We want a mini toy robot that reacts to touch, for children of six and up and for grown-ups' desks. You pose it by hand. Touch the top of its head and its lit eyes change and it talks. It lives in coat pockets and on shelves, always indoors. We expect to sell 200,000 a year.

Standing with its arms down, it has to stay within 130 mm high, 85 mm wide and 60 mm deep. I'd like it to weigh about 125 g: it should feel solid, not like an empty shell, without dragging a pocket down. The head should turn, the arms should swing right round, and each leg should step 30 degrees forward or back with the sole flat on the desk. Any pose has to stay put. People will lean a hand on its head, so it must take 5 N there, mid-stride too. Standing upright, it mustn't fall over on a tray tilted 15 degrees.

It needs an hour of play from one set of cells, which parents can buy anywhere and change at home. It should switch itself off within a minute of being left alone. It has to pass EN 71-1 and the electric toy standard EN 62115, so a child can't get at the cells without a tool, and the cover's screw stays with the cover when it's undone. No loose bits, please, and nothing that a thumb on the face can break inside.

---

## What the brief comes down to

Two demands pull against each other. The head must hold cells, speaker, eyes and touch sensing, yet the figure must not be top-heavy. Every joint must also hold by friction, because a latch would hold only set poses.

The worst load is the 5 N hand during a 30° stride. Each leg then carries (5 + 0.71) / 2 = 2.9 N. With 19.5 mm from hip to ankle, that makes 2.9 × 19.5 × sin 30° = 28 mN·m, shared between the hip and the ankle.

## Where the weight goes, and other choices

The head comes to about 34 g, both arms 8 g and the leg links 3 g. The rest depends on the torso and feet. The tilt figures take a heel 14 mm behind the ankle.

| Choice | Option | Result |
|---|---|---|
| Torso and feet | all ABS | about 64 g, falls at 13°: too light, falls |
| | zinc torso, ABS feet | about 98 g, 14°: falls |
| | ABS torso, zinc feet | about 104 g, 19°: light, and the sockets creep |
| | both zinc | about 138 g, 18°: a tenth too heavy |
| | **zinc, but the torso's rear half aluminium** | about 126 g, 18°: nearest the wanted weight |
| Cells | two AAA | 23 g, all of it high up |
| | **three LR44** | 6 g, 4.5 V |
| Electronics | in the torso | leads must cross a neck that turns right round |
| | **all in the head** | no lead crosses a joint |
| Joint grip | hard ball in hard seat | 0.1 mm of error makes it loose or locked |
| | **squeezed rubber** | 0.1 mm changes a 0.35 mm squeeze by under a third |
| Touch | crown as a push switch | needs a moving gap under a 5 N load |
| | **capacitive electrode** | the crown stays fixed |

Longer plastic feet would also pass the tilt test, but the toy would stay far too light.

## Eleven joints that stay put

The neck, shoulders and hips are balls of 11, 7 and 6.5 mm between two rubber liners. At their ribs the liners are 1.75 mm thick and are squeezed by 0.35 mm, a fifth. The neck's ribs are 4 mm high: at 2 mm they would grip with only about 50 mN·m, and a 5 N push more than 50 / 5 = 10 mm off the neck's centre would make the head nod. Metal lips keep the balls in. The torso halves close hard on their seam, so the squeeze comes from the part sizes and not from how tight the screw is.

Each ankle is a disc on a post, with a 2 mm pad on either side squeezed by 0.5 mm. The foot grips each pad over about 26 mm². At 60 Shore A, about 3.6 MPa, and a quarter's squeeze that is 23 N, and 23 × 0.4 × (3.2 + 4.5) gives about 71 mN·m. Rubber of 40 Shore A would give only 34, and the ankles would slip under a 5 N push 2 × 34 / 5 = 13.6 mm to front or back.

At the elbow a pad presses the ball with about 10 N: 10 × 3.2 × (0.4 + 0.2) = 19 mN·m.

| Joint | Range | Carries, mN·m | Grip, mN·m, to be tested |
|---|---|---|---|
| Neck | full turn, nod 15°, side 8.5° | 0.33 N × 31 × sin 15° = 2.7 | 100 |
| Shoulder | full turn | 0.04 N × 25 = 1 | 35 |
| Elbow | twist, 15° round, 60° into a notch | 0.4 | about 20 |
| Wrist | full twist | near 0 | 6 × 3 × (0.4 + 0.2) = 11 |
| Hip | 60° forward, 45° back | bowed 60°: 0.71 N × 32 × sin 60° / 2 = 10 | 55 |
| Ankle | 35° each way | 10 | about 71 |

Hip and ankle together grip with about 126 mN·m against the 28 of the stride case.

## A ball full of parts

The head is a 50.5 mm ball with a 1.5 mm wall, split into front and rear shells. The three cells lie crosswise in a bay at the back. Below them a 20 mm speaker faces down and back, behind three slots.

The main board stands behind the visor and carries 18 LEDs, nine to an eye. A mask and a diffuser turn them into square dots. Window and bezel sit on a sill of the front shell. The mask stands 0.3 mm clear of the window, so a thumb on the face loads the shell and not the board.

A 15 × 20 mm copper electrode is glued under the 2.2 mm crown. Fully covered by a hand, it sees about 8.85 × 3 × 0.30 / 2.2 = 3.6 pF.

The battery door hooks in at the top and takes one screw. The thread is driven once through a hole smaller than itself. Behind the screw's head is a 1.4 mm waist, so the loosened screw turns freely but stays in the door.

## Materials and processes at 200,000 a year

| Pieces | Material | Process |
|---|---|---|
| Torso's front half, foot halves | zinc, painted | die casting |
| Torso's rear half | aluminium, painted | die casting |
| Head shells, door, button, neck post, crown, ears, visor rim, dot mask, forearm halves and panels, hands, cuff covers | ABS | injection moulding |
| Visor window; diffuser | PC; PS | injection moulding |
| Upper arms, leg links | acetal | injection moulding |
| Socket liners | NBR, 60 Shore A | rubber moulding |
| Ankle and forearm pads | NBR, 60 and 70 Shore A | die-cut from 2 mm sheet |
| Contact clips; touch electrode | brass C260, nickel-plated; copper | stamping |
| Contact spring | spring steel | coiling |
| Boards | FR4 | etched and placed |

This volume pays for hard tools, so the shapes follow them. Shells, forearms, hands and feet split on a mid-plane, and openings for necks, ears and stems lie on that seam, where they need no side core. Plastics mostly get 1° of draft and 0.6° on ribs; the castings get at least 1° on their outer walls and 2.5° on most cores. Acetal balls are cored from their free ends, so they stay smooth where rubber bears.

Bought parts are the cells, speaker, tactile switch, plugs, sockets and thread-forming screws.

## Seven leads, none through a joint

Two leads go to the cells, two to the speaker and two to the button. These six share one keyed plug and are 74 to 84 mm long, so the rear shell can lie beside the front one while the plug goes in. They then fold between two ribs. The electrode has its own two-pole plug. A diode guards against reversed cells.

## Putting it together and opening it

1. Fit window and bezel from outside, then mask, diffuser and board from behind.
2. Load the rear shell with speaker, contacts, button and switch board.
3. Fit neck post, crown and ears in the front shell, plug in, and close with four screws.
4. Screw each hand to its cover, then close each forearm and foot round its pads and joints.
5. Press a liner into each torso casting, lay all five balls in the front one, put on the rear one and drive one screw.
6. Fit cells and door.

Owners open only the battery door. Screws give access to the rest, but the visor rim is cemented.

## Check against the brief

| Target | Verdict |
|---|---|
| 130 × 85 × 60 mm | met: 115 high, about 75 wide with arms at their lowest, 49 deep |
| About 125 g | met by calculation: 138 - 12 = 126 g, if the caster can make the torso's rear half in aluminium |
| 30° steps, soles flat | met: hip 45° at least, ankle 35° |
| Head turns, arms swing round | met, if the arms are held outward as they pass the head |
| Poses stay put | to be tested, also for wear and for creep in the ABS forearms, on which the pads always push with 10 and 6 N; if these loosen, their walls must be thicker. The estimated grips are well above what the joints carry |
| 5 N on the head | to be tested: on the estimated grips the legs hold mid-stride, and upright the joints hold a push off centre up to 100 / 5 = 20 mm at the neck, 2 × 55 / 5 = 22 mm at the hips and 2 × 71 / 5 = 28 mm at the ankles. Pushed 14 × (5 + 1.24) / 5 = 17 mm behind the centre, the toy tips over its heels, but there the crown slopes by asin(17 / 26.5) = 40° and a hand tends to slide off. This stays open: the heels must reach further back, unless the buyer accepts that limit before the feet's casting tools are ordered. A push off centre in mid-stride, and how stiffly head and feet turn, have to be tested too |
| 15° tray | met by calculation: atan(14 / 43) = 18° backward, the worst way |
| One hour | to be tested: 120 mAh / (22 + 90 mA) = 1.07 h with the voice always at its peak, but small cells give less than their rating at that drain. So the firmware keeps the voice to a third of the time: 22 + 90 / 3 = 52 mA, and an hour takes under half the rating |
| Off within a minute | to be tested: it is left to the firmware |
| Life in coat pockets | to be tested: the button stands 0.5 mm proud, and must be sunk if a pocket presses it |
| Cells need a tool, screw stays | met by design: a screw shuts the door, and its 2 mm thread can't drop out through the door's 1.7 mm hole |
| Cells easy to buy and change | met: three LR44 behind one screw |
| Touch changes eyes and voice | to be tested |
| Rest of EN 71-1 and EN 62115, no loose bits | to be tested |
| Thumb on the face | to be tested: the push goes into the shell as long as the window bends less than 0.3 mm |

A torso all in zinc would take the weight over, to about 138 g. I keep it in metal because the rubber pushes on the sockets all the time, and ABS would slowly give way and loosen the joints. But its rear half, which would be about 20 g in zinc, is cast in aluminium: that saves 20 × (1 - 2.7 / 6.7) = 12 g and leaves about 126 g, though the die will wear sooner. Whether aluminium fills its 1 mm walls, and which of its 2 mm holes must be drilled, has still to be checked with the caster. The head's sideways lean is also short, at 8.5°, because it meets the chest.

The tests of the 5 N push, of the hour of play and to EN 71-1 and EN 62115 hold up its release, and so do the others in the table; the aluminium need only be settled before the torso's casting tools are ordered.

design.py (build123d, millimetres) builds the pieces and their assembly, and ends with product, the parts list, where each made piece names the folder of its shop programs. Its other words: bodies: what moves as one, the first standing still; joins: how the copies of a body hold; joints: a tree, each at 0 in the pose drawn; stops: copies that meet at the end of a range; cables: drawn only; order: each copy with the way it comes from, and how far; show: about six seconds of the product at work; carries: the load of its use; yearly: how many are made in a year; spec: the ratings, loads, sizes and flows of such a product; drives: what moves each axis. Part 1 of 3:

FILE: design.py
"""Mini touch-responsive toy robot: a hand-posed figure with eleven friction joints, LED eyes and a voice.
Millimetres and degrees; z up, the face looks to -y, the robot's left is +x."""

import functools
import math
from bisect import bisect
from itertools import accumulate

from build123d import *


# ---- Fits and draft
DRAFT, RIB_DRAFT = 1.0, 0.6  # plastics
ZINC_DRAFT, ZINC_CORE_DRAFT = 1.2, 2.5  # die castings, outside and inside
FIT = 0.1  # between pieces that stay put
PLAY = 0.15  # a side, between pieces that move
LEAD_IN = 0.3

# ---- Thread-forming screws
SCREW_D, SMALL_SCREW_D = 2.0, 1.7
PILOT, ZINC_PILOT = 0.8, 0.9  # of the screw's diameter, at the mouth; in zinc the hole narrows from 1.8 to 1.7 at the screw's tip
SCREW_CLEAR = 0.3  # on the diameter
TIP_ROOM = 0.6

# ---- Head, about its own centre
HEIGHT, DEPTH = 115, 50
HEAD_R, HEAD_WALL = 25.25, 1.5
HEAD_IN = HEAD_R - HEAD_WALL
CROWN_R, CROWN_WALL = 26.5, 2.2
HEAD_Z = HEIGHT - CROWN_R
CROWN_HALF, CROWN_LEVEL = 13.8, 23  # half width, and the height at which it is widest
CROWN_SEAM_DROP, CROWN_ENDS = 13.1, {-1: (13.1, 8.8), 1: (13.2, 12)}  # its outline's depth at the seam; half width and depth in front and behind
CROWN_TAB = (11.9, 14.7, 17.9, 3)  # inner x, outer x, underside, length
FOIL_W, FOIL_L, FOIL_T = 15, 20, 0.2  # touch electrode
EAR_R, EAR_DRUM_X, EAR_TIP_X, EAR_WALL, EAR_LAND = 10.2, 24.5, 28, 1.3, 1.1
EAR_FLANGE_R, EAR_FLANGE_X, EAR_FLANGE_T, EAR_FLAT, EAR_KEY = 11.1, 19.8, 1.05, 6, 1.2
HEAD_SCREW_AT, HEAD_SCREW_SEAT, HEAD_SCREW_L, WELL_D = 15.6, 6, 12, 4.8
HEAD_SCREWS = [(sx * HEAD_SCREW_AT, sz * HEAD_SCREW_AT) for sx in (1, -1) for sz in (1, -1)]
SPIGOT_D, SPIGOT_L, POST_D, POST_CORE = 3.6, 1.2, 4.2, 8.4  # the posts are cored down to the wall

# ---- Visor and eyes
VISOR_END = (10.9, -1.1)  # centre of its round end
VISOR_END_R, VISOR_TOP = 10.3, 11.6
RIM_R, RIM_W, RIM_WALL = 25.65, 1.8, 1.2
WINDOW_R, WINDOW_T, WINDOW_BACK_Y = 24.6, 1.2, -13.1
SILL_R, SILL_T, SILL_WALL = WINDOW_R - WINDOW_T, 1.3, 1.1  # the shell's sill, on which window and rim lie
RIM_BACK_Y, SILL_BACK_Y = -12, -10.5  # both are flat at the visor's ends
MASK_R, MASK_Y, MASK_T, MASK_BACK_Y = SILL_R - 0.3, -18.2, 1.2, -13.4  # clear of the window, so that no push reaches the board
MASK_LUG_HALF, MASK_LUG_Z = 3.5, 11.1
DOT, DOT_PITCH_X, DOT_PITCH_Z, EYES_APART, EYE_Z = 1.6, 4.1, 2.7, 17, -0.5
DOTS = [(side * EYES_APART / 2 + i * DOT_PITCH_X, EYE_Z + k * DOT_PITCH_Z) for side in (-1, 1) for i in (-1, 0, 1) for k in (1, 0, -1)]
DIFFUSER_Y, DIFFUSER_T, DIFFUSER_W, DIFFUSER_H = -14, 1.0, 29, 10.4
BOARD_Y, BOARD_T, BOARD_R, BOARD_HALF_H = -11.7, 1.0, 19, 15.2
BOARD_FIX = (9.8, 13.2)
BOARD_SCREWS = [(-BOARD_FIX[0], BOARD_FIX[1]), (BOARD_FIX[0], -BOARD_FIX[1])]
BOARD_PEGS = [(BOARD_FIX[0], BOARD_FIX[1]), (-BOARD_FIX[0], -BOARD_FIX[1])]
BOARD_HOLE_D, BOARD_PEG_D, BOARD_POST_D, BOARD_SCREW_L = 2.0, 1.7, 3.6, 6
SOCKET_D, SOCKET_H, PLUG_H, LEAD_PITCH = 2.9, 4.25, 6.3, 1.0  # JST SH
LEAD_SOCKET_AT, LEAD_POLES, TOUCH_SOCKET_AT, TOUCH_POLES = (0, -11), 6, (-12, 7), 2

# ---- Back of the head
RECESS_HALF, RECESS_TOP, RECESS_BOTTOM, RECESS_DEPTH = 10.2, 8.2, -16.3, 0.8
GROOVE_Z, GROOVE_W, GROOVE_DEPTH = -2.6, 1.0, 0.3
DOOR_HALF, DOOR_TOP, DOOR_BOTTOM, DOOR_T = 12.9, 9.5, -4.1, 1.8
DOOR_TAB_R, DOOR_SCREW_Z, DOOR_SCREW_SEAT, DOOR_BOSS_Y = 3.5, -6.7, 22.2, 21.1
DOOR_SCREW_L, DOOR_SCREW_PITCH, WAIST_D, WAIST_L, DOOR_HOLE_D = 12, 0.8, 1.4, 6.4, 1.7  # captive: undone, its thread stays behind the door's hole
HOOK_X, HOOK_W, HOOK_REACH, HOOK_T = 8, 3, 1.1, 1.0
SLIT_AT, SLIT_L, SLIT_W, SLIT_ANGLE = (-3.6, 7), 3.8, 1.1, 30  # for the shipping tab
SLOT_W = 1.2
SOUND_SLOTS = [  # corners of each stepped slot
    [(7.3, -15.5), (3.2, -12.7), (-4.8, -12.7), (-7.3, -11.3)],
    [(6.6, -18.9), (3, -16.7), (-4.8, -16.7), (-7.4, -15.2)],
    [(6, -21.7), (2.4, -19.5), (-5, -19.5), (-7.5, -18.6)],
]
CELL_D, CELL_H, CELLS = 11.6, 5.4, 3  # IEC LR44
CELL_Y, CELL_Z = 14.8, 2.6
BAY_HALF, BAY_W, BAY_WALL = 10.35, 12, 1.2
BAY_FLOOR = CELL_Y - CELL_D / 2 - FIT
CONTACT_T, CONTACT_W, CONTACT_TOP, CONTACT_LEG, CONTACT_BEND = 0.3, 6, 18.6, 8, 0.3
CONTACT_TAIL_W, CONTACT_SHOULDER, CONTACT_TAIL, CONTACT_EYE = 2, 10.6, 15.2, 1.0  # the eye stands 3 clear of the plastic
CONTACT_WINDOW_W, CONTACT_WINDOW_FROM, CONTACT_WINDOW_TO, TOOTH_H = 2.4, 7.2, 9.6, 0.4  # the window snaps over a tooth of the bay
GUIDE_X, GUIDE_T, GUIDE_Z = 3.3, 1.2, (-2, 7)  # two ribs between which the leads are gathered
CONTACT_X, CONTACT_GAP, CONTACT_SET = 10.12, 1.1, 2  # its face toward the cell; free, each jaw stands 2 degrees further in
SPRING_D, SPRING_WIRE, SPRING_FREE = 5, 0.5, 6.2  # presses 5 N on the longest cells, 2 N on the shortest
SPRING_FITTED = 2 * CONTACT_X - CELLS * CELL_H
BUTTON_AT, BUTTON_D, BUTTON_PROUD = (-13.4, -8.1), 4.6, 0.5
BUTTON_STOP_Y, BUTTON_FLANGE_D, BUTTON_KEY = 14.2, 6, 1.1
BUTTON_FLANGE_Y = BUTTON_STOP_Y - 0.3  # free play, so that no tolerance holds the switch pressed
SWITCH_W, SWITCH_H, SWITCH_BODY_H, SWITCH_STEM_D, SWITCH_SPAN, SWITCH_LEGS, SWITCH_TRAVEL = 6, 5, 3.5, 3.5, 9, 4.5, 0.25
SWITCH_BOARD_Y = BAY_FLOOR - BAY_WALL
SWITCH_BOARD = (-19, -7.8, -11.6, 3.2)  # x and z limits
SWITCH_SCREW, SWITCH_PEG, SWITCH_LEADS = (-15.2, -0.4), (-10.2, 0.8), [(-12.7, -3.7), (-17.7, -3.7)]
SPEAKER_D, SPEAKER_H, SPEAKER_RIM, SPEAKER_RIM_H, SPEAKER_TRAY, SPEAKER_FLOOR, SPEAKER_CUP, SPEAKER_VENT = 20, 4, 1.6, 0.5, 2, 14.6, 10, 1.6
SPEAKER_OUT, SPEAKER_TILT = 20.5, 51  # its seat, from the head's centre and below the level
FENCE_H, FENCE_T, FENCE_GAP, PRONG_Z = 1.8, 1.2, 16, -18  # two curved fences centre the speaker, two prongs back it

# ---- Neck
NECK_D, NECK_BALL, NECK_Z, NECK_SWING, NECK_SIDE = 8, 11, 57.6, 15, 8.5  # sideways the head meets the chest
NECK_BORE, NECK_WING, NECK_TOP = 5, (6.5, 3), -21.4  # its top is measured from the head's centre
NECK_SHELF, NECK_GUSSET, NECK_SCREW_L = 1.8, 1.7, 8
NECK_SCREW_SEAT = NECK_TOP + NECK_SHELF - 0.25

# ---- Torso, in the product's frame. Rows: height at the side, height in the middle, half width, depth, fullness
TORSO_ROWS = {
    -1: [(33.6, 32.6, 6.0, 0, 2.4), (33.8, 32.8, 6.2, 3.0, 2.4), (34.3, 33.4, 7.0, 5.6, 2.4), (35.7, 35.0, 8.8, 7.9, 2.3), (38.5, 37.0, 11.0, 9.3, 2.2), (42.0, 38.7, 11.7, 10.0, 2.1),
         (43.5, 39.6, 10.9, 10.1, 2.1), (44.0, 40.2, 10.1, 9.5, 2.1), (44.7, 40.9, 10.2, 9.7, 2.1), (45.2, 41.6, 9.6, 9.2, 2.1), (45.5, 45.0, 9.6, 9.7, 2.1), (45.9, 48.4, 9.8, 9.4, 2.2),
         (47.0, 49.3, 10.9, 10.6, 2.5), (48.4, 50.4, 11.8, 11.4, 2.7), (52.0, 52.8, 12.0, 11.8, 2.8), (55.5, 55.5, 12.0, 11.8, 2.8), (59.0, 58.6, 11.8, 11.0, 2.8), (61.5, 60.6, 11.5, 9.8, 2.9),
         (62.7, 61.6, 11.0, 8.0, 3.0), (63.0, 61.9, 10.6, 4.0, 3.0), (63.2, 62.1, 10.5, 0, 3.0)],
    1: [(33.6, 32.6, 6.0, 0, 2.4), (33.8, 32.8, 6.2, 3.0, 2.4), (34.3, 33.4, 7.0, 5.4, 2.4), (35.7, 35.0, 8.8, 7.4, 2.3), (38.5, 37.0, 11.0, 8.6, 2.2), (42.0, 38.7, 11.7, 9.2, 2.1),
        (43.5, 39.7, 10.9, 9.2, 2.1), (44.0, 40.3, 10.1, 8.6, 2.1), (44.7, 41.0, 10.2, 8.8, 2.1), (45.2, 41.7, 9.6, 8.3, 2.1), (45.5, 43.0, 9.6, 8.3, 2.1), (45.9, 44.3, 9.8, 8.3, 2.2),
        (47.0, 45.6, 10.9, 8.9, 2.5), (48.4, 47.6, 11.8, 9.3, 2.7), (52.0, 51.6, 12.0, 9.6, 2.8), (55.5, 55.5, 12.0, 9.7, 2.8), (59.0, 58.6, 11.8, 9.4, 2.8), (61.5, 60.6, 11.5, 8.8, 2.9),
        (62.7, 61.6, 11.0, 7.4, 3.0), (63.0, 61.9, 10.6, 4.0, 3.0), (63.2, 62.1, 10.5, 0, 3.0)],
}
TORSO_ROOM_ROWS = {
    -1: [(34.7, 33.8, 5.5, 0, 2.3), (35.0, 34.1, 5.9, 3.3, 2.3), (36.3, 35.7, 7.7, 6.6, 2.2), (39.0, 38.2, 9.8, 8.4, 2.1), (42.0, 41.2, 9.8, 8.3, 2.1), (45.5, 48.4, 8.5, 8.2, 2.1),
         (49.2, 50.5, 10.4, 9.7, 2.5), (55.0, 55.0, 10.9, 10.7, 2.7), (59.0, 58.4, 10.6, 9.7, 2.8), (61.2, 60.2, 10.0, 7.5, 2.9), (61.7, 60.7, 9.6, 3.5, 2.9), (62.0, 61.0, 9.5, 0, 2.9)],
    1: [(34.7, 33.8, 5.5, 0, 2.3), (35.0, 34.1, 5.9, 3.1, 2.3), (36.3, 35.7, 7.7, 6.2, 2.2), (39.0, 38.2, 9.8, 7.6, 2.1), (42.0, 41.2, 9.8, 7.3, 2.1), (45.5, 45.0, 8.5, 7.3, 2.1),
        (49.2, 49.0, 10.4, 8.2, 2.5), (55.0, 55.0, 10.9, 8.6, 2.7), (59.0, 58.4, 10.6, 8.2, 2.8), (61.2, 60.2, 10.0, 6.7, 2.9), (61.7, 60.7, 9.6, 3.5, 2.9), (62.0, 61.0, 9.5, 0, 2.9)],
}
ARCH_HALF = 10  # half width of the arches over and under the belly
RELIEF = 0.35  # height of cast ribs and pads
CHEST_RIB_Z, CHEST_RIB_HALF, CHEST_RIB_W, CHEST_TAB_X = {-1: 55.4, 1: 56.4}, 10.8, 0.8, 5.2
BELLY_RING_Z, BELLY_RING_D, BELLY_RING_W = 44.9, 6.8, 1.2
DRUM_D, DRUM_Z, DRUM_FACE_X, DRUM_SLANT, DRUM_ROUND, DRUM_BLEND = 13.4, 54.8, 18.5, 11, 2, 1
LOBE_D, LOBE_AT, LOBE_BLEND = 13.2, (11.7, 36.4), 2
TORSO_SCREW_Z, TORSO_SCREW_SEAT, TORSO_SCREW_L = 45.6, 4.7, 8
TORSO_DOWEL, DOWEL_D, DOWEL_POST_D = (7.2, 50.4), 1.6, 3.4
BACK_ARC_D, BACK_ARC_W = 7.6, 1.1  # the half ring under the screw's well
LINER_WALL, LINER_SQUEEZE, LINER_RELIEF = 1.4, 0.35, 0.3  # from ball to metal; the ribs stand into the ball, and bulge into the relief beside them
LINER_WEB, LINER_WEB_T, LINER_RING, LINER_EYE = 3, 1.4, 5.2, 2.8
LINER_RIM, HIP_LINER_RIM, HIP_SEAT_BACK = 1.4, 0.6, 0.17  # past a ball's centre, where metal lips take over; a hip's lips touch its ball
NECK_RIB, SHOULDER_RIB, HIP_RIB = (2.5, 4, -3, 1), (-0.6, 0.6, -5, 5), (1.2, 2.5, -0.2, 5)  # x and z limits from the ball's centre
SEAT_WALL = 1.1  # metal round a hip's cup

# ---- Arms
SHOULDER_AT, SHOULDER_BALL, SHOULDER_RISE, SHOULDER_SWING = (14.8, 55.4), 7, 8, 24
ARM_D, ARM_BEND, ARM_BEND_R, ARM_STEM, ARM_DROP = 4.3, 74, 4.5, 8.3, 11.2  # stem and drop are measured from the bend's corner
COLLAR_D, COLLAR_T, COLLAR_ABOVE = 7.2, 2.2, 5.6
ELBOW_BALL, ELBOW_SWING, ELBOW_FOLD = 6.4, 15, 60
ELBOW_AT = (ARM_STEM * math.sin(math.radians(ARM_BEND)), 0, -ARM_STEM * math.cos(math.radians(ARM_BEND)) - ARM_DROP)
ARM_OUT, ARM_FORWARD = {1: 23, -1: 28}, 9
ARM_LOWEST, ARM_HIGHEST = 10, 90 - ARM_BEND + SHOULDER_RISE + SHOULDER_SWING  # at the hip, and at the top of the shoulder's opening
FOREARM_ROWS = [(4.6, 4), (5.6, 2.4), (6.8, 0), (7.7, -3), (8.05, -6), (7.9, -9.5), (7.3, -13)]  # radius, and height over the elbow
FOREARM_WALL, FOREARM_FLOOR = 1.3, 2
WRIST_Z = FOREARM_ROWS[-1][1]
NOTCH_W = 5
STRIPE_Z, STRIPE_ANGLE, STRIPE_W = -3.6, 43, 0.9  # the slanted groove
PANEL_Z, PANEL_L, PANEL_W, PANEL_PROUD = -5.8, 9.6, 7, 0.3
PANEL_PEG_X, PANEL_PEG_D, PANEL_TONGUE = 4.1, 1.3, 1.2
FOREARM_SCREW_Z, FOREARM_SCREW_SEAT, FOREARM_SCREW_L, SMALL_WELL_D = -5.6, 2.8, 8, 4.2
WRIST_D, WRIST_HEAD_D, WRIST_HEAD_T = 4, 6, 2
ARM_PAD_L, ARM_PAD_W, ARM_PAD_T, ARM_PAD_R, ELBOW_SQUEEZE, WRIST_SQUEEZE = 4, 3, 2, 0.5, 0.5, 0.45  # 70 Shore A; 10 N on the ball, 6 N on the peg's head
ARM_PADS = [(ELBOW_SQUEEZE - ELBOW_BALL / 2 - ARM_PAD_T, -0.2), (WRIST_SQUEEZE - WRIST_HEAD_D / 2 - ARM_PAD_T, WRIST_Z + FOREARM_FLOOR + ARM_PAD_W / 2 + 0.3)]  # y of the floor, z
ELBOW_SEAT_BACK, FOREARM_SPIGOT_D, FOREARM_SPIGOT_L, BALL_BORE = 0.12, 3.2, 0.8, 2.2  # the seat lies toward the pad, so that its rear half touches the ball

# ---- Hands, from the top of the cuff
CUFF_R, BAND_R, BAND_Z, BAND_W, CUFF_L, CUFF_WALL = 6.35, 6.65, -3.3, 2, 7, 1.2
RIVET_D, RIVET_ANGLE, CUFF_PLATE_W = 1.4, 48, 4.4
PALM_BAR_HALF, ROOT_BLOCK_X, ROOT_BLOCK_Z = 1.8, 2.5, -4.6  # the bar across the palm, and the blocks at its ends that two digits stand in
HAND_SCREW_Z, HAND_SCREW_SEAT, HAND_SCREW_L = -3.8, 3.2, 8
FINGER_ROOT, FINGER_KNUCKLE, FINGER_TIP = (4.1, -6.2), (6.4, -11.2), (6.5, -15.8)  # radius, height
FINGER_D, FINGER_ROOT_D, FINGER_SLEEVE_D, KNUCKLE_PAD = 2.3, 3.2, 2.9, (2, 2.4, 2.1)
HAND_TWIST = 9

# ---- Legs
LEG_X, HIP_Z, ANKLE_Z = 11.8, 34.5, 15
HIP_BALL, LEG_D, SHIN_D, SHIN_TOP = 6.5, 4.4, 6.4, 27.4
HIP_FORWARD, HIP_BACK, HIP_OUT, ANKLE_SWING = 60, 45, 15, 35
DISC_R, DISC_T = 8.6, 6.6
DISC_WEB, DISC_RIM, LEG_BORE = 1.8, 1.6, 2.2
ANKLE_POST_D, ANKLE_BOSS_D, ANKLE_RING_D = 4.4, 7.6, 10
PAD_D, PAD_HOLE, PAD_T, PAD_SQUEEZE = 11.2, 5, 2, 0.5  # 60 Shore A; sheet that is 0.25 thin is still squeezed by a seventh

# ---- Feet, from the floor under the ankle
FOOT_HALF, FOOT_LEAN, FOOT_ROUND, FOOT_WALL = 9.9, 2.7, 2.6, 1.0
FOOT_TOP_R, FOOT_TOP_Y, HEEL_Y = 9.6, 0.5, 14
INSTEP = [(-9.5, 20.2), (-17, 0)]
BROW = [(-12.1, 13.2), (-2.9, 0)]  # the step behind the toe
TOE_Y = -8
TOE_ROWS = [(-3, 13.4, 0), (-2.6, 13.5, 5), (-1.2, 13.9, 8.7), (2, 13.9, 9.1), (5, 13.2, 9.1), (8, 11.8, 8.9), (10.4, 9.9, 8.2), (12, 7.9, 6.6), (12.9, 6.2, 3.6), (13.3, 5.4, 0)]  # height, half length, half width
TOE_ROOM_ROWS = [(-2, 12.4, 0), (-1.6, 12.5, 4.5), (-0.4, 12.8, 7.6), (2, 12.8, 8), (5, 12.1, 8), (7.7, 10.8, 7.8), (9.8, 9, 7.2), (11.1, 7.3, 5.8), (11.8, 5.8, 3.2), (12.2, 4.9, 0)]
TOE_FULLNESS = 2.8
SKIRT_H, FOOT_RIB_Z, FOOT_RIB_W, SIDE_DISC_AT, SIDE_DISC_D = 4, 8.9, 0.9, (3.8, 8.8), 8
INSTEP_PAD_W, INSTEP_PAD_Z, INSTEP_PAD_H = 8.4, 14.8, 5
TOE_SCREW_AT, FOOT_SCREW_L, ANKLE_SCREW_SEAT, TOE_SCREW_SEAT = (-9.5, 5), 6, 4.3, 3.1
FOOT_SCREWS = [(ANKLE_SCREW_SEAT, 0, ANKLE_Z), (TOE_SCREW_SEAT, *TOE_SCREW_AT)]


# ---------------------------------------------------------------- shapes that many pieces use
def tan(angle):
    return math.tan(math.radians(angle))


def sin(angle):
    return math.sin(math.radians(angle))


def cos(angle):
    return math.cos(math.radians(angle))


def ball(r, at=(0, 0, 0), pole=(1, 0, 0), seam=(0, 0, 1)):
    return Solid.make_sphere(r, Plane(at, x_dir=seam, z_dir=pole))


def globe(r, side):
    """A sphere about the head's centre, for work on its front (-1) or back (1)."""
    return ball(r, seam=(0, -side, 0))


def layer(outer, inner, side):
    return globe(outer, side) - globe(inner, side)


def rod(start, end, d, d_end=None):
    way = Vector(end) - Vector(start)
    plane = Plane(start, z_dir=way)
    plane = Plane(start, x_dir=plane.x_dir.rotate(Axis((0, 0, 0), way), 37), z_dir=way)
    return Solid.make_cylinder(d / 2, way.length, plane) if d_end in (None, d) else Solid.make_cone(d / 2, d_end / 2, way.length, plane)


def boss(tip, root, d, draft=DRAFT):
    """A round boss or hole, d across at its tip and wider toward its root."""
    return rod(tip, root, d, d + 2 * (Vector(root) - Vector(tip)).length * tan(draft))


def post(at, y_tip, y_root, d, draft=DRAFT):
    return boss((at[0], y_tip, at[1]), (at[0], y_root, at[1]), d, draft)


def pilot(mouth, way, screw_d, depth, share=PILOT):
    """A blind hole for a thread-forming screw, with its lead-in."""
    mouth, way, d = Vector(mouth), Vector(way), share * screw_d
    return rod(mouth - way, mouth + way * depth, d + 2 * tan(RIB_DRAFT), d - 2 * depth * tan(RIB_DRAFT)) + rod(mouth - way * LEAD_IN, mouth + way * LEAD_IN, d + 3 * LEAD_IN, d - LEAD_IN)


def stem_room(centre, way, d, swing, length):
    """The room that a stem sweeps when its ball tilts by swing all round."""
    root = (d + 2 * PLAY / 2) / cos(swing)
    return rod(centre, Vector(centre) + Vector(way).normalized() * length, root, root + 2 * length * tan(swing))


def slab(u0, u1, v0, v1, r=0):
    with BuildSketch() as outline:
        with Locations(((u0 + u1) / 2, (v0 + v1) / 2)):
            RectangleRounded(abs(u1 - u0), abs(v1 - v0), r) if r else Rectangle(abs(u1 - u0), abs(v1 - v0))
    return outline.sketch


def polygon(*corners):
    face = Face(Wire.make_polygon(corners))
    return face if face.normal_at().Z > 0 else Face(Wire.make_polygon(corners[::-1]))


def drawn(outline, plane, wide, narrow, draft):
    """An outline drawn out along a plane's normal, from wide, where it has its size, to narrow."""
    length = abs(narrow - wide)
    solid = Solid.extrude_taper(outline.face(), (0, 0, length), draft) if draft else Solid.extrude(outline.face(), (0, 0, length))
    return (solid if narrow > wide else solid.mirror(Plane.XY)).moved(Location(plane.offset(wide)))


def prism(outline, y_wide, y_narrow, draft=DRAFT):
    """An outline in x and z, drawn along y."""
    return drawn(outline, Plane.XZ, -y_wide, -y_narrow, draft)


def side_prism(outline, x_wide, x_narrow, draft=DRAFT):
    """An outline in y and z, drawn along x."""
    return drawn(outline, Plane.YZ, x_wide, x_narrow, draft)


def beyond(side, y=0.0):
    """All that lies in front of y (-1) or behind it (1)."""
    return Solid.make_box(200, 100, 200, Plane((-100, y if side > 0 else y - 100, -100)))


def pad_on(skin, outline_solid, way):
    """A raised rib or pad: the skin lifted by the relief, inside an outline."""
    return skin.translate(Vector(way) * RELIEF) & outline_solid


def even(rows, count):
    """Rows at even steps, on curves that pass through the given ones and never overshoot them."""
    gaps = [math.dist(a, b) for a, b in zip(rows, rows[1:])]
    rates = [[(v - u) / h for u, v in zip(a, b)] for a, b, h in zip(rows, rows[1:], gaps)]
    slopes = [rates[0], *([2 * p * q / (p + q) if p * q > 0 else 0 for p, q in zip(a, b)] for a, b in zip(rates, rates[1:])), rates[-1]]
    run, out = [0, *accumulate(gaps)], []
    for i in range(count):
        k = bisect(run, s := run[-1] * i / count) - 1
        t, h = (s - run[k]) / gaps[k], gaps[k]
        out.append([(1 + 2 * t) * (1 - t) ** 2 * a + t * (1 - t) ** 2 * h * p + t * t * (3 - 2 * t) * b + t * t * (t - 1) * h * q for a, b, p, q in zip(rows[k], rows[k + 1], slopes[k], slopes[k + 1])])
    return [*out, rows[-1]]


def sculpt(rows, count, plane, way, past=1.0, draft=3, points=18):
    """One side of a flowing body, lofted through U-shaped sections that stand on a plane and start a little behind it.
    Rows: height at the side, height in the middle, half width, depth (0 closes the body), fullness (2 is an ellipse)."""
    sections = []
    for side_z, mid_z, half, depth, n in even([(*r[:3], r[3] + past if r[3] else 0, r[4]) for r in rows], count):
        fine = [(math.copysign(abs(cos(k / 2)) ** (2 / n), cos(k / 2)), abs(sin(k / 2)) ** (2 / n) if 0 < k < 360 else 0) for k in range(361)]
        run = [0, *accumulate(math.dist(a, b) for a, b in zip(fine, fine[1:]))]
        spots = []
        for k in range(points + 1):
            i = min(bisect(run, s := run[-1] * k / points) - 1, 359)
            u, w = (a + (b - a) * (s - run[i]) / (run[i + 1] - run[i]) for a, b in zip(fine[i], fine[i + 1]))
            x = u * half * (1 - tan(draft) * (w - 0.1))
            arch = max(1 - (x / ARCH_HALF) ** 2, 0) ** 2
            spots.append(plane.from_local_coords((x, side_z + (mid_z - side_z) * arch, way * (w * depth - past))))
        sections.append(Wire([Edge.make_spline(spots, parameters=list(range(points + 1)))]))
    skin = Shell.make_loft(sections).face()
    body = Solid(Shell([skin, Face(skin.outer_wire())]))
    return body if body.volume > 0 else Solid(body.wrapped.Complemented())


# ---------------------------------------------------------------- head
SPEAKER_WAY = Vector(0, cos(SPEAKER_TILT), -sin(SPEAKER_TILT))
SPEAKER_PLANE = Plane(SPEAKER_WAY * SPEAKER_OUT, x_dir=(0, -sin(SPEAKER_TILT), -cos(SPEAKER_TILT)), z_dir=SPEAKER_WAY)
LEDGE_R = HEAD_R - DOOR_T - FIT / 2


def visor_outline(inset):
    """Round ends, an arch above and a straight line below."""
    (x, z), r = VISOR_END, VISOR_END_R - inset
    rise = VISOR_TOP - z - VISOR_END_R
    turn = 2 * math.degrees(math.atan2(rise, x))
    join = (x + r * sin(turn), z + r * cos(turn))
    with BuildSketch() as outline:
        with BuildLine():
            ThreePointArc(join, (0, VISOR_TOP - inset), (-join[0], join[1]))
            for s in (1, -1):
                ThreePointArc((s * join[0], join[1]), (s * (x + r), z), (s * x, z - r))
            Line((x, z - r), (-x, z - r))
        make_face()
    return outline.sketch


def visor_prism(inset):
    """The visor's outline, drawn forward with draft; it has its size halfway."""
    return prism(visor_outline(inset - 9 * tan(DRAFT)), -8, -27)


def visor_flare(inset):
    """The same, wider toward the front."""
    return prism(visor_outline(inset - 9 * tan(RIB_DRAFT)), -27, -8, RIB_DRAFT)


def visor_rebate():
    """The sunk seat in the face, into which window and rim go from outside."""
    return (visor_flare(0) & beyond(-1, RIM_BACK_Y)) - globe(SILL_R, -1)


def groove(s, side, x_start):
    """The groove that runs level from each ear, to the door behind and to the visor in front."""
    return prism(slab(s * x_start, s * 24, GROOVE_Z - GROOVE_W / 2 - 0.1, GROOVE_Z + GROOVE_W / 2 + 0.1), side * 26, side * 9) - globe(HEAD_R - GROOVE_DEPTH, side)


def crown_prism(side, inset=0.0):
    """The crown's outline from the seam forward (-1) or back (1)."""
    ends = []
    for y, (half, drop) in ((0, (CROWN_HALF, CROWN_SEAM_DROP)), (27, CROWN_ENDS[side])):
        half, drop = half - inset, drop - inset
        with BuildSketch(Plane.XZ.offset(-side * y)) as outline:
            with BuildLine():
                edge = EllipticalCenterArc((0, CROWN_LEVEL), half, drop, start_angle=180, arc_size=180)
                Polyline(edge @ 1, (half, 30), (-half, 30), edge @ 0)
            make_face()
        ends.append(outline.sketch.wire())
    return Solid.make_loft(ends, ruled=True)


def crown_leg(s, grow=0.0):
    inner, _, low, _ = CROWN_TAB
    return slab(s * (inner - grow), s * (CROWN_HALF - 0.15 + grow), low - grow, CROWN_LEVEL - 1.2)


def ear_hole(s):
    return boss((s * 26, 0, 0), (s * (EAR_FLANGE_X + 0.2), 0, 0), 2 * (EAR_R + FIT - 2 * tan(DRAFT)))


def neck_hole():
    return rod((0, 0, -27), (0, 0, -23), NECK_D + 2 * FIT)


def make_head_front():
    wing_x, wing_y = NECK_WING
    shelf, slot = NECK_TOP - (14 - wing_y) * tan(RIB_DRAFT), (SCREW_D + SCREW_CLEAR) / 2 + 0.05
    with BuildPart() as sill:
        add(layer(HEAD_R - 0.7, SILL_R - SILL_T, -1) & beyond(-1, SILL_BACK_Y))
        add(prism(slab(-MASK_LUG_HALF - 1, MASK_LUG_HALF + 1, -15, 15), -20.5, MASK_Y))  # stops the mask's lugs
        add(visor_flare(-SILL_WALL), mode=Mode.INTERSECT)
        add(post((0, 0), BOARD_Y - 0.3, 0, 2 * BOARD_R + 0.5), mode=Mode.SUBTRACT)  # clears the board
    with BuildPart() as inside:
        add([post(at, 0, -14, POST_D, RIB_DRAFT) for at in HEAD_SCREWS])
        add([post(at, BOARD_Y, -20, BOARD_POST_D) for at in BOARD_SCREWS + BOARD_PEGS])
        add(prism(slab(-wing_x - 0.2, wing_x + 0.2, shelf, shelf + NECK_SHELF), -14, wing_y, RIB_DRAFT))  # the neck is screwed up against this shelf
        add(prism(slab(-slot, slot, shelf - 1, shelf + 3), wing_y + 1, -slot), mode=Mode.SUBTRACT)
        for s in (1, -1):
            add(prism(slab(s * (wing_x + 0.1 - NECK_GUSSET), s * (wing_x + 0.1), shelf + 0.6, -BOARD_HALF_H - 0.3), -19, wing_y, RIB_DRAFT))
            prong = prism(slab(s * (wing_x + 0.1 - NECK_GUSSET), s * (wing_x + 0.1), PRONG_Z, -BOARD_HALF_H - 0.3), -19, 8.5, RIB_DRAFT)
            add(prong.split(SPEAKER_PLANE.offset(-SPEAKER_TRAY - 0.5 - PLAY), Keep.BOTTOM))  # backs the speaker's tray
            add(prism(slab(s * (wing_x - 1.6), s * wing_x, -25, NECK_TOP + 0.6), -14, -wing_y - FIT, RIB_DRAFT))
            add(prism(slab(s * (CROWN_TAB[0] + 1.6), s * (CROWN_TAB[1] + 0.6), HEAD_SCREW_AT, 21), -12, -CROWN_TAB[3] - FIT, RIB_DRAFT))  # stop for the crown's tab
            for up in (1, -1):
                add(prism(slab(s * (EAR_FLANGE_X - 1.5), s * EAR_FLANGE_X, up * 8.6, up * 16), -13, 0, RIB_DRAFT))  # backs the ear
        add(globe(HEAD_R - 0.7, -1), mode=Mode.INTERSECT)
    with BuildPart() as shell:
        add(layer(HEAD_R, HEAD_IN, -1))
        add(beyond(-1), mode=Mode.INTERSECT)
        add(sill.part)
        lining = next(f for f in shell.faces().filter_by(GeomType.SPHERE) if math.isclose(f.radius, HEAD_IN))
        fillet(lining.inner_wires()[0].edges(), 0.5)  # at the sill's root
        add(inside.part)
        add([post(at, SPIGOT_L, -0.5, SPIGOT_D - 0.1) for at in HEAD_SCREWS])
        add([post(at, BOARD_Y + BOARD_T + 0.6, BOARD_Y - 0.5, BOARD_PEG_D) for at in BOARD_PEGS])
        for opening in (visor_rebate(), visor_prism(RIM_W), *seam_openings()):
            add(opening, mode=Mode.SUBTRACT)
        skin = shell.faces().filter_by(GeomType.SPHERE).sort_by(SortBy.AREA)[-1]
        fillet(skin.inner_wires()[0].edges(), 0.35)  # round the visor's opening
        add([groove(s, -1, VISOR_END[0] + VISOR_END_R - 1) for s in (1, -1)], mode=Mode.SUBTRACT)
        add([pilot((x, SPIGOT_L, z), (0, -1, 0), SCREW_D, POST_CORE) for x, z in HEAD_SCREWS], mode=Mode.SUBTRACT)
        add([pilot((x, BOARD_Y, z), (0, -1, 0), SMALL_SCREW_D, BOARD_SCREW_L - BOARD_T + TIP_ROOM) for x, z in BOARD_SCREWS], mode=Mode.SUBTRACT)
    return shell.part


def seam_openings():
    """Where crown, neck and ears lie in the front shell."""
    return [crown_prism(-1), neck_hole(), *(ear_hole(s) for s in (1, -1)), *(prism(crown_leg(s, FIT), 0, -CROWN_TAB[3] - FIT) for s in (1, -1))]


def door_outline(grow):
    with BuildSketch() as outline:
        add(slab(-DOOR_HALF - grow, DOOR_HALF + grow, DOOR_BOTTOM - grow, DOOR_TOP + grow, 0.6))
        with Locations((0, DOOR_SCREW_Z + DOOR_TAB_R)):
            SlotCenterToCenter(2 * DOOR_TAB_R, 2 * (DOOR_TAB_R + grow), rotation=90)
    return outline.sketch


def door_prism(grow):
    """Wider toward the outside; it has its size at the skin."""
    return prism(door_outline(grow + 4 * tan(DRAFT)), 27, 15)


def back_recess():
    return prism(slab(-RECESS_HALF - 0.3, RECESS_HALF + 0.3, RECESS_BOTTOM - 0.3, RECESS_TOP + 0.3, 1.8), 26, 14, 3) - globe(HEAD_R - RECESS_DEPTH, 1)


def sound_slot(corners):
    """A stepped slot of even width, with square ends."""
    ways = [(Vector(b) - Vector(a)).normalized() for a, b in zip(corners, corners[1:])]
    sides = [Vector(-w.Y, w.X) for w in ways]
    mitres = [sides[0], *((a + b) / (1 + a.dot(b)) for a, b in zip(sides, sides[1:])), sides[-1]]
    half = SLOT_W / 2 + 7 * tan(RIB_DRAFT)
    outline = polygon(*(Vector(p) + m * half for p, m in zip(corners, mitres)), *(Vector(p) - m * half for p, m in zip(corners[::-1], mitres[::-1])))
    return prism(outline, 25, 6, RIB_DRAFT) - globe(SPEAKER_OUT - 0.2, 1)


def slot_lip(corners):
    """The lowest slot's lip would run out to a knife edge, and is cut back"""
    lip = [(x, math.sqrt(HEAD_R**2 - x**2 - (z - SLOT_W / 2) ** 2) - 0.5) for x, z in corners]
    return sound_slot([(x, z - 0.9) for x, z in corners]) - drawn(polygon((9, lip[0][1] - 2), *lip, (-9, lip[-1][1]), (-9, 0), (9, 0)), Plane.XY, -30, 0, 0)


def cell_bay():
    return prism(slab(-BAY_HALF - 0.15, BAY_HALF + 0.15, CELL_Z - BAY_W / 2 - 0.15, CELL_Z + BAY_W / 2 + 0.15, 0.8), BAY_FLOOR + 0.15 / tan(0.55), BAY_FLOOR, 0.55)


def bay_tooth(s):
    """A ramp on the outside of an end wall, with a square catch for the contact's window"""
    face, catch = CONTACT_X + CONTACT_T + CONTACT_GAP, CONTACT_TOP - CONTACT_WINDOW_TO + FIT
    ramp = polygon(*((s * (face + x), catch + y) for x, y in ((-0.2, 0), (TOOTH_H, 0), (TOOTH_H, 0.3), (-0.2, 2.4))))
    return drawn(ramp, Plane.XY, CELL_Z - CONTACT_WINDOW_W / 2 + 0.2, CELL_Z + CONTACT_WINDOW_W / 2 - 0.2, 0)


def tooth_lane(s):
    """The lane through which the tooth's ramp is moulded from behind"""
    face, half = CONTACT_X + CONTACT_T + CONTACT_GAP, CONTACT_WINDOW_W / 2
    return prism(slab(s * (face - 0.2), s * (DOOR_HALF - 0.2), CELL_Z - half, CELL_Z + half), 22, CONTACT_TOP - CONTACT_WINDOW_TO + FIT, RIB_DRAFT) - bay_tooth(s)


def rear_pockets():
    """What is open toward the back: door seat, cell bay, screw wells, recess, slots and groove."""
    seat_room = door_prism(FIT) - globe(LEDGE_R, 1)
    tab_room = prism(slab(0.1 - DOOR_TAB_R, DOOR_TAB_R - 0.1, DOOR_SCREW_Z - DOOR_TAB_R + 0.1, CELL_Z, DOOR_TAB_R - 0.3), 26, DOOR_BOSS_Y)
    wall_top = CONTACT_TOP - CONTACT_T - CONTACT_BEND
    clip_rooms = [prism(slab(s * (BAY_HALF - 1), s * (DOOR_HALF - 0.1), CELL_Z - CONTACT_W / 2 - 0.25, DOOR_TOP), 24, wall_top) for s in (1, -1)]
    grooves = [groove(s, 1, DOOR_HALF) for s in (1, -1)]
    wells = [post(at, HEAD_SCREW_SEAT, 20, WELL_D) for at in HEAD_SCREWS]
    thread_y = DOOR_SCREW_SEAT - WAIST_L  # over the pilot is a bore in which the undone thread is free
    door_pilot = pilot((0, thread_y, DOOR_SCREW_Z), (0, -1, 0), SCREW_D, DOOR_SCREW_L - WAIST_L + TIP_ROOM) + post((0, DOOR_SCREW_Z), thread_y, DOOR_SCREW_SEAT, SCREW_D + SCREW_CLEAR, RIB_DRAFT)
    return [cell_bay(), seat_room, tab_room, door_pilot, *clip_rooms, *map(tooth_lane, (1, -1)), back_recess(), *grooves, *wells, *map(sound_slot, SOUND_SLOTS), slot_lip(SOUND_SLOTS[-1])]


def rear_openings():
    """What is open toward the seam."""
    x, z = BUTTON_AT
    outer = BAY_HALF + BAY_WALL
    hooks = [prism(slab(s * (HOOK_X - HOOK_W / 2 - 0.3), s * (HOOK_X + HOOK_W / 2 + 0.3), DOOR_TOP - 2, DOOR_TOP + HOOK_REACH + 1), 5, 25, RIB_DRAFT) & globe(HEAD_IN, 1) for s in (1, -1)]
    tails = [prism(slab(s * (outer + 0.04), s * (DOOR_HALF + 0.1), CELL_Z - CONTACT_W / 2 - 0.3, DOOR_TOP + 0.1), CONTACT_TOP - 5, 22, RIB_DRAFT) for s in (1, -1)]
    button = post(BUTTON_AT, 24, BUTTON_STOP_Y - 1, BUTTON_D + 2 * PLAY, RIB_DRAFT)
    keyway = prism(slab(x, x + BUTTON_FLANGE_D / 2 + 1, z - BUTTON_KEY / 2 - PLAY, z + BUTTON_KEY / 2 + PLAY), BUTTON_STOP_Y - 1, BUTTON_STOP_Y + 2.2)
    screws = [post(at, HEAD_SCREW_SEAT + 0.5, 0, SCREW_D + SCREW_CLEAR, RIB_DRAFT) + post(at, SPIGOT_L + FIT, -1, SPIGOT_D + FIT) for at in HEAD_SCREWS]
    return [crown_prism(1), neck_hole(), *(ear_hole(s) for s in (1, -1)), *hooks, *tails, button, keyway, *screws]


def make_head_rear():
    outer = BAY_HALF + BAY_WALL
    with BuildPart() as speaker_seat:
        add(globe(HEAD_R - 1, 1))
        split(bisect_by=SPEAKER_PLANE)
        with BuildSketch(Plane.XZ.offset(-2)):
            with Locations((0, SPEAKER_PLANE.origin.Z)):
                Ellipse(SPEAKER_D / 2 - SPEAKER_RIM + 0.2, (SPEAKER_D / 2 - SPEAKER_RIM) * cos(SPEAKER_TILT) + 0.2)
        with BuildSketch(Plane.XZ.offset(-26)):
            with Locations((0, SPEAKER_PLANE.origin.Z)):
                Ellipse(SPEAKER_D / 2 - SPEAKER_RIM - 0.2, (SPEAKER_D / 2 - SPEAKER_RIM) * cos(SPEAKER_TILT) - 0.2)
        loft(ruled=True, mode=Mode.SUBTRACT)
    flange = SPEAKER_RIM_H + 0.5
    with BuildPart() as fence:  # round the speaker's outline as it comes in along y
        for grows, mode in (((FENCE_T, FENCE_T + 0.3), Mode.ADD), ((0.3, 0), Mode.SUBTRACT)):
            for y, grow in zip((2, 26), grows):
                with BuildSketch(Plane.XZ.offset(-y)):
                    with Locations((0, SPEAKER_PLANE.offset(-flange / 2).origin.Z)):
                        Ellipse(SPEAKER_D / 2 + grow, (SPEAKER_D * cos(SPEAKER_TILT) + flange * sin(SPEAKER_TILT)) / 2 + grow)
            loft(ruled=True, mode=mode)
        split(bisect_by=SPEAKER_PLANE.offset(-FENCE_H))
        add(prism(slab(-FENCE_GAP / 2 - 0.3, FENCE_GAP / 2 + 0.3, -30, 0), 0, 27), mode=Mode.SUBTRACT)
    with BuildPart() as inside:
        add(prism(slab(-DOOR_HALF - 1.4, DOOR_HALF + 1.4, DOOR_BOTTOM - 1.1, DOOR_TOP + 1.4, 1.2), 26, 12) - globe(LEDGE_R - 1.1, 1))  # the door's ledge
        add(prism(slab(-RECESS_HALF - 1.3, RECESS_HALF + 1.3, RECESS_BOTTOM - 2.2, 0, 2.5), 26, 10) - globe(HEAD_IN - 0.5, 1))  # behind the recess
        add(prism(slab(-outer - 0.1, outer + 0.1, CELL_Z - BAY_W / 2 - BAY_WALL - 0.1, CELL_Z + BAY_W / 2 + BAY_WALL + 0.1, 1.4), 26, SWITCH_BOARD_Y, 0.55))  # the cell bay
        add(post((0, DOOR_SCREW_Z + 0.2), DOOR_SCREW_SEAT - DOOR_SCREW_L - TIP_ROOM - 1, 25, 4.1, RIB_DRAFT))
        add(prism(slab(-DOOR_TAB_R - 1.2, DOOR_TAB_R + 1.2, DOOR_SCREW_Z - 1.6, DOOR_BOTTOM + 2), 25, DOOR_BOSS_Y - 1.3))  # under the door's tab
        add(prism(slab(-1.4, 1.4, DOOR_SCREW_Z + 1.2, DOOR_BOTTOM), 25, DOOR_SCREW_SEAT - DOOR_SCREW_L - TIP_ROOM - 1))
        add([speaker_seat.part, fence.part])
        add([post(at, 0, 18, SPIGOT_D + 2, RIB_DRAFT) + post(at, HEAD_SCREW_SEAT - 1.4, 18, WELL_D + 2) for at in HEAD_SCREWS])
        add(post(BUTTON_AT, BUTTON_STOP_Y, 24, BUTTON_D + 2.4))
        add(post(SWITCH_SCREW, SWITCH_BOARD_Y, 22, BOARD_POST_D, RIB_DRAFT))
        for s in (1, -1):
            add([bay_tooth(s), prism(slab(s * GUIDE_X, s * (GUIDE_X + GUIDE_T), *GUIDE_Z), SWITCH_BOARD_Y + 0.5, 0.3, RIB_DRAFT)])
            add(prism(slab(s * (EAR_FLANGE_X - 1.5), s * EAR_FLANGE_X, -2.5, 2.5), 16, 8.2, RIB_DRAFT))  # backs and keys the ear
            add(prism(slab(s * (EAR_FLANGE_X - 0.5), s * 23, -EAR_KEY / 2 + 0.05, EAR_KEY / 2 - 0.05), 16, EAR_R + 0.25, RIB_DRAFT))
        add(globe(HEAD_R - 0.9, 1), mode=Mode.INTERSECT)
    with BuildPart() as shell:
        add(layer(HEAD_R, HEAD_IN, 1))
        add(beyond(1), mode=Mode.INTERSECT)
        add(inside.part)
        add(post(SWITCH_PEG, SWITCH_BOARD_Y - BOARD_T - 0.6, SWITCH_BOARD_Y + 0.5, BOARD_PEG_D))
        for cut in rear_pockets() + rear_openings():
            add(cut, mode=Mode.SUBTRACT)
        add(pilot((SWITCH_SCREW[0], SWITCH_BOARD_Y, SWITCH_SCREW[1]), (0, 1, 0), SMALL_SCREW_D, BOARD_SCREW_L - BOARD_T + TIP_ROOM), mode=Mode.SUBTRACT)
    return shell.part


def door_pockets():
    with BuildSketch() as slit:
        with Locations(SLIT_AT):
            Rectangle(SLIT_L, SLIT_W, rotation=-SLIT_ANGLE)
    well = post((0, DOOR_SCREW_Z), DOOR_SCREW_SEAT, 26, WELL_D - 0.3) + post((0, DOOR_SCREW_Z), DOOR_BOSS_Y - 0.5, 26, DOOR_HOLE_D - 0.02)
    return [back_recess(), well, prism(slit.sketch, 25, 21)]


def make_battery_door():
    inner = HEAD_R - DOOR_T
    with BuildPart() as hooks:
        for s in (1, -1):
            x0, x1 = s * (HOOK_X - HOOK_W / 2), s * (HOOK_X + HOOK_W / 2)
            add(prism(slab(x0, x1, DOOR_TOP - 1.3, DOOR_TOP - 0.1), 24, 16) & layer(inner + 0.4, HEAD_IN - HOOK_T - 0.2, 1))
            add(prism(slab(x0, x1, DOOR_TOP - 1.3, DOOR_TOP + HOOK_REACH), 24, 16) & layer(HEAD_IN - FIT, HEAD_IN - HOOK_T - 0.2, 1))
    with BuildPart() as door:
        add(layer(HEAD_R, inner, 1))
        add(door_prism(0), mode=Mode.INTERSECT)
        add(post((0, DOOR_SCREW_Z), DOOR_BOSS_Y, 26, 2 * DOOR_TAB_R - 0.7) & globe(inner + 0.4, 1))
        add(prism(slab(-7, 7, CELL_Z - 0.6, CELL_Z + 0.6), 25, CELL_Y + CELL_D / 2 + 2 * FIT) & globe(inner + 0.4, 1))  # keeps the cells down
        add(hooks.part)
        for cut in door_pockets():
            add(cut, mode=Mode.SUBTRACT)
    return door.part


def make_button():
    x, z = BUTTON_AT
    with BuildPart() as button:
        add(post(BUTTON_AT, 24, BUTTON_FLANGE_Y, BUTTON_D - 0.1, RIB_DRAFT))
        add(globe(HEAD_R + BUTTON_PROUD, 1), mode=Mode.INTERSECT)
        fillet(button.faces().filter_by(GeomType.SPHERE).edges(), 0.4)
        add(post(BUTTON_AT, SWITCH_BOARD_Y + SWITCH_H, BUTTON_FLANGE_Y, BUTTON_FLANGE_D - 0.1))
        add(prism(slab(x, x + BUTTON_FLANGE_D / 2 - 0.2, z - BUTTON_KEY / 2, z + BUTTON_KEY / 2), BUTTON_FLANGE_Y, BUTTON_STOP_Y + 1.6))
        add(post(BUTTON_AT, 17.5, 11, 2), mode=Mode.SUBTRACT)
    return button.part

def make_crown():
    inner_x, outer_x, low, length = CROWN_TAB
    with BuildPart() as crown:
        add(crown_prism(-1, FIT) + crown_prism(1, FIT))
        add(ball(CROWN_R, seam=(0, 0, -1)), mode=Mode.INTERSECT)
        fillet(crown.faces().filter_by(GeomType.SPHERE).edges(), 0.6)
        add(ball(CROWN_R - CROWN_WALL, seam=(0, 0, -1)), mode=Mode.SUBTRACT)
        for s in (1, -1):  # tabs that hook under the front shell
            add(prism(crown_leg(s), -FIT / 2, -length, 0))
            add(prism(slab(s * inner_x, s * outer_x, low, 21), -FIT / 2, -length, 0) & ball(HEAD_IN - FIT, seam=(0, 0, -1)))
    return crown.part


def make_touch_electrode():
    """Thin copper, dished to the crown"""
    inner = CROWN_R - CROWN_WALL
    with BuildPart() as foil:
        with BuildSketch():
            Rectangle(FOIL_W, FOIL_L)
        extrude(amount=CROWN_R)
        add(ball(inner, seam=(0, 0, -1)) - ball(inner - FOIL_T, seam=(0, 0, -1)), mode=Mode.INTERSECT)
    return foil.part


def make_ear():
    """A cup along x, with a narrow land round its dome; its flange lies inside the head."""
    foot = EAR_R + (EAR_DRUM_X - EAR_FLANGE_X - EAR_FLANGE_T) * tan(DRAFT) - 0.05
    with BuildPart() as ear:
        with BuildSketch():
            with BuildLine():
                rim = EAR_FLANGE_X + EAR_FLANGE_T
                dome = (EAR_DRUM_X + 0.25, EAR_R - EAR_LAND)
                Polyline(dome, (EAR_DRUM_X, EAR_R - 0.05), (rim, foot), (rim, EAR_FLANGE_R), (EAR_FLANGE_X, EAR_FLANGE_R), (EAR_FLANGE_X, foot - EAR_WALL + 0.05), (EAR_DRUM_X - 0.8, EAR_R - EAR_WALL - 0.05))
                TangentArc((EAR_TIP_X, 0), dome, tangent=(0, 1))
                TangentArc((EAR_TIP_X - EAR_WALL, 0), (EAR_DRUM_X - 0.8, EAR_R - EAR_WALL - 0.05), tangent=(0, 1))
                Line((EAR_TIP_X, 0), (EAR_TIP_X - EAR_WALL, 0))
            make_face()
            fillet([v for v in vertices() if EAR_DRUM_X - 1 < v.X < EAR_DRUM_X + 0.1], 0.5)
        revolve(axis=Axis.X)
        with BuildPart(mode=Mode.SUBTRACT):  # the flange clears the visor, and is notched for its key
            add(side_prism(slab(-12, -EAR_FLAT, -12, 12), EAR_FLANGE_X - 1, EAR_FLANGE_X + EAR_FLANGE_T + 1, 0))
            add(side_prism(slab(0, 12, -EAR_KEY / 2 - FIT, EAR_KEY / 2 + FIT), EAR_FLANGE_X - 1, EAR_FLANGE_X + EAR_FLANGE_T + 1, 0))
            add(rod((15, 0, 0), (25, 0, 0), 2 * foot + 0.04), mode=Mode.SUBTRACT)
    return ear.part


def make_visor_rim():
    """A bezel that is cemented on the sill; its lip keeps the window in."""
    with BuildPart() as rim:
        add(layer(RIM_R, SILL_R, -1))
        add(visor_flare(FIT), mode=Mode.INTERSECT)
        add(visor_prism(RIM_W), mode=Mode.SUBTRACT)
        fillet(rim.faces().filter_by(GeomType.SPHERE).sort_by(lambda f: f.bounding_box().min.Y)[0].edges(), 0.3)
        add(visor_prism(RIM_WALL) & globe(WINDOW_R, -1), mode=Mode.SUBTRACT)
        add(beyond(-1, RIM_BACK_Y), mode=Mode.INTERSECT)
    return rim.part


def make_visor_window():
    with BuildPart() as window:
        add(layer(WINDOW_R, WINDOW_R - WINDOW_T, -1))
        add(visor_prism(RIM_WALL + FIT), mode=Mode.INTERSECT)
        add(beyond(-1, WINDOW_BACK_Y), mode=Mode.INTERSECT)  # its ends are blunt
    return window.part


def dot_pins(grow, y_tip):
    """Eighteen square pins, DOT across at the mask's face."""
    half = DOT / 2 + grow + (DIFFUSER_Y + 0.2 - MASK_Y) * tan(RIB_DRAFT)
    return [prism(slab(x - half, x + half, z - half, z + half), DIFFUSER_Y + 0.2, y_tip, RIB_DRAFT) for x, z in DOTS]


def make_dot_mask():
    """A black dish behind the window, with a light well for each dot; two lugs bear on the back of the sill."""
    with BuildPart() as mask:
        add(globe(MASK_R, -1) & beyond(1, MASK_Y))
        add(globe(MASK_R - MASK_T, -1) & beyond(1, MASK_Y + MASK_T), mode=Mode.SUBTRACT)
        for s in (1, -1):
            x, half_w, half_h = s * EYES_APART / 2, DOT_PITCH_X + DOT / 2 + 1, DOT_PITCH_Z + DOT / 2 + 1
            add(prism(slab(x - half_w, x + half_w, EYE_Z - half_h, EYE_Z + half_h), MASK_Y + MASK_T - 0.1, DIFFUSER_Y))
        add(visor_prism(RIM_W + FIT), mode=Mode.INTERSECT)
        add(beyond(-1, MASK_BACK_Y), mode=Mode.INTERSECT)
        add(prism(slab(-MASK_LUG_HALF, MASK_LUG_HALF, -MASK_LUG_Z, MASK_LUG_Z), MASK_Y + MASK_T, MASK_Y))
        add(dot_pins(0.03, MASK_Y - 1), mode=Mode.SUBTRACT)
    return mask.part


def make_diffuser():
    """A translucent plate whose pins lead each LED's light to its dot."""
    with BuildPart() as diffuser:
        add(prism(slab(-DIFFUSER_W / 2, DIFFUSER_W / 2, EYE_Z - DIFFUSER_H / 2, EYE_Z + DIFFUSER_H / 2, 1.5), DIFFUSER_Y, DIFFUSER_Y + DIFFUSER_T))
        add(dot_pins(0.03 - FIT, MASK_Y))
        add([post((s * (DIFFUSER_W / 2 - 4), EYE_Z + up * (DIFFUSER_H / 2 - 0.7)), BOARD_Y, DIFFUSER_Y + 0.5, 1.2) for s in (1, -1) for up in (1, -1)])  # feet
    return diffuser.part


def make_main_board():
    """Underside at z = 0; the LEDs stand on top"""
    with BuildPart() as board:
        with BuildSketch():
            Circle(BOARD_R)
            Rectangle(3 * BOARD_R, 2 * BOARD_HALF_H, mode=Mode.INTERSECT)
            with Locations(*BOARD_SCREWS, *BOARD_PEGS):
                Circle(BOARD_HOLE_D / 2, mode=Mode.SUBTRACT)
        extrude(amount=BOARD_T)
    return board.part


def make_switch_board():
    """Underside at z = 0; its y is the head's -z"""
    x0, x1, z0, z1 = SWITCH_BOARD
    with BuildPart() as board:
        with BuildSketch():
            add(slab(x0, x1, -z1, -z0, 1.5))
            with Locations(*[(x, -z) for x, z in (SWITCH_SCREW, SWITCH_PEG)]):
                Circle(BOARD_HOLE_D / 2, mode=Mode.SUBTRACT)
        extrude(amount=BOARD_T)
    return board.part


def make_contact_clip():
    """A U of strip over an end wall of the bay: z = 0 is its top, the cell lies against x = 0.
    The outer leg has a window for the wall's tooth, and a solder tail along one edge"""
    t, r, width, half = CONTACT_T, CONTACT_BEND, CONTACT_GAP + 2 * CONTACT_T, CONTACT_W / 2
    with BuildPart() as clip:
        with BuildSketch(Plane.XZ):
            add(slab(0, width, -CONTACT_TAIL - 2, 0, r + t))
            add(slab(t, width - t, -CONTACT_TAIL - 3, -t, r), mode=Mode.SUBTRACT)
        extrude(amount=half, both=True)
        with BuildSketch(Plane.YZ.offset(width / 2)):
            add(slab(-half - 1, half + 1, -CONTACT_TAIL - 4, -CONTACT_LEG))
        extrude(amount=-width, mode=Mode.SUBTRACT)
        with BuildSketch(Plane.YZ.offset(width / 2)):
            add(slab(-half - 1, half + 1, -CONTACT_TAIL - 4, -CONTACT_SHOULDER))
            add(slab(half - CONTACT_TAIL_W, half + 2, -CONTACT_TAIL, 0), mode=Mode.SUBTRACT)
            add(slab(-CONTACT_WINDOW_W / 2, CONTACT_WINDOW_W / 2, -CONTACT_WINDOW_TO, -CONTACT_WINDOW_FROM, 0.2))
            with Locations((half - CONTACT_TAIL_W / 2, CONTACT_TAIL_W / 2 - CONTACT_TAIL)):
                Circle(CONTACT_EYE / 2)
        extrude(amount=width, mode=Mode.SUBTRACT)
    return clip.part


def make_contact_spring():
    with BuildPart() as spring:
        with BuildSketch():
            Circle(SPRING_D / 2)
            Circle(SPRING_D / 2 - SPRING_WIRE, mode=Mode.SUBTRACT)
        extrude(amount=SPRING_FITTED)
    return spring.part


# ---------------------------------------------------------------- torso
NECK_CENTRE = (0, 0, NECK_Z)
SHOULDERS = {s: (s * SHOULDER_AT[0], 0, SHOULDER_AT[1]) for s in (1, -1)}
SHOULDER_WAY = {s: Vector(s * cos(SHOULDER_RISE), 0, sin(SHOULDER_RISE)) for s in (1, -1)}
HIPS = {s: (s * LEG_X, 0, HIP_Z) for s in (1, -1)}
DOWELS = [(s * TORSO_DOWEL[0], TORSO_DOWEL[1]) for s in (1, -1)]
SEATS = [  # centre, ball, way out, the liner's reach that way, its rib
    (NECK_CENTRE, NECK_BALL, (0, 0, 1), LINER_RIM, NECK_RIB),
    *((SHOULDERS[s], SHOULDER_BALL, (s, 0, 0), LINER_RIM, SHOULDER_RIB) for s in (1, -1)),
    *((HIPS[s], HIP_BALL, (0, 0, -1), HIP_LINER_RIM, HIP_RIB) for s in (1, -1)),
]


def seat(centre, r, way):
    return ball(r, centre, pole=(0, 1, 0), seam=way)


@functools.cache
def trunk(side):
    return sculpt(TORSO_ROWS[side], 70, Plane.XZ, -side)


@functools.cache
def trunk_room(side):
    return sculpt(TORSO_ROOM_ROWS[side], 30, Plane.XZ, -side, past=1.5, draft=4)


def shoulder_drum(s, side):
    """A drum whose face leans back at the top, and is crowned for draft."""
    crown_r = 60
    centre = Vector(s * DRUM_FACE_X, 0, DRUM_Z) - Vector(s * cos(DRUM_SLANT), 0, sin(DRUM_SLANT)) * crown_r
    with BuildPart() as drum:
        add(Solid.make_cylinder(DRUM_D / 2, 15, Plane((s * 8, 0, DRUM_Z), x_dir=(0, -side, 0), z_dir=(s, 0, 0))))
        add(ball(crown_r, centre, pole=(0, 0, 1), seam=(-s, 0, 0)), mode=Mode.INTERSECT)
        fillet(drum.faces().filter_by(GeomType.SPHERE).edges(), DRUM_ROUND)
    return drum.part


def hip_lobe(s, grow=0.0):
    return seat((s * LOBE_AT[0], 0, LOBE_AT[1]), LOBE_D / 2 + grow, (0, 0, -1))
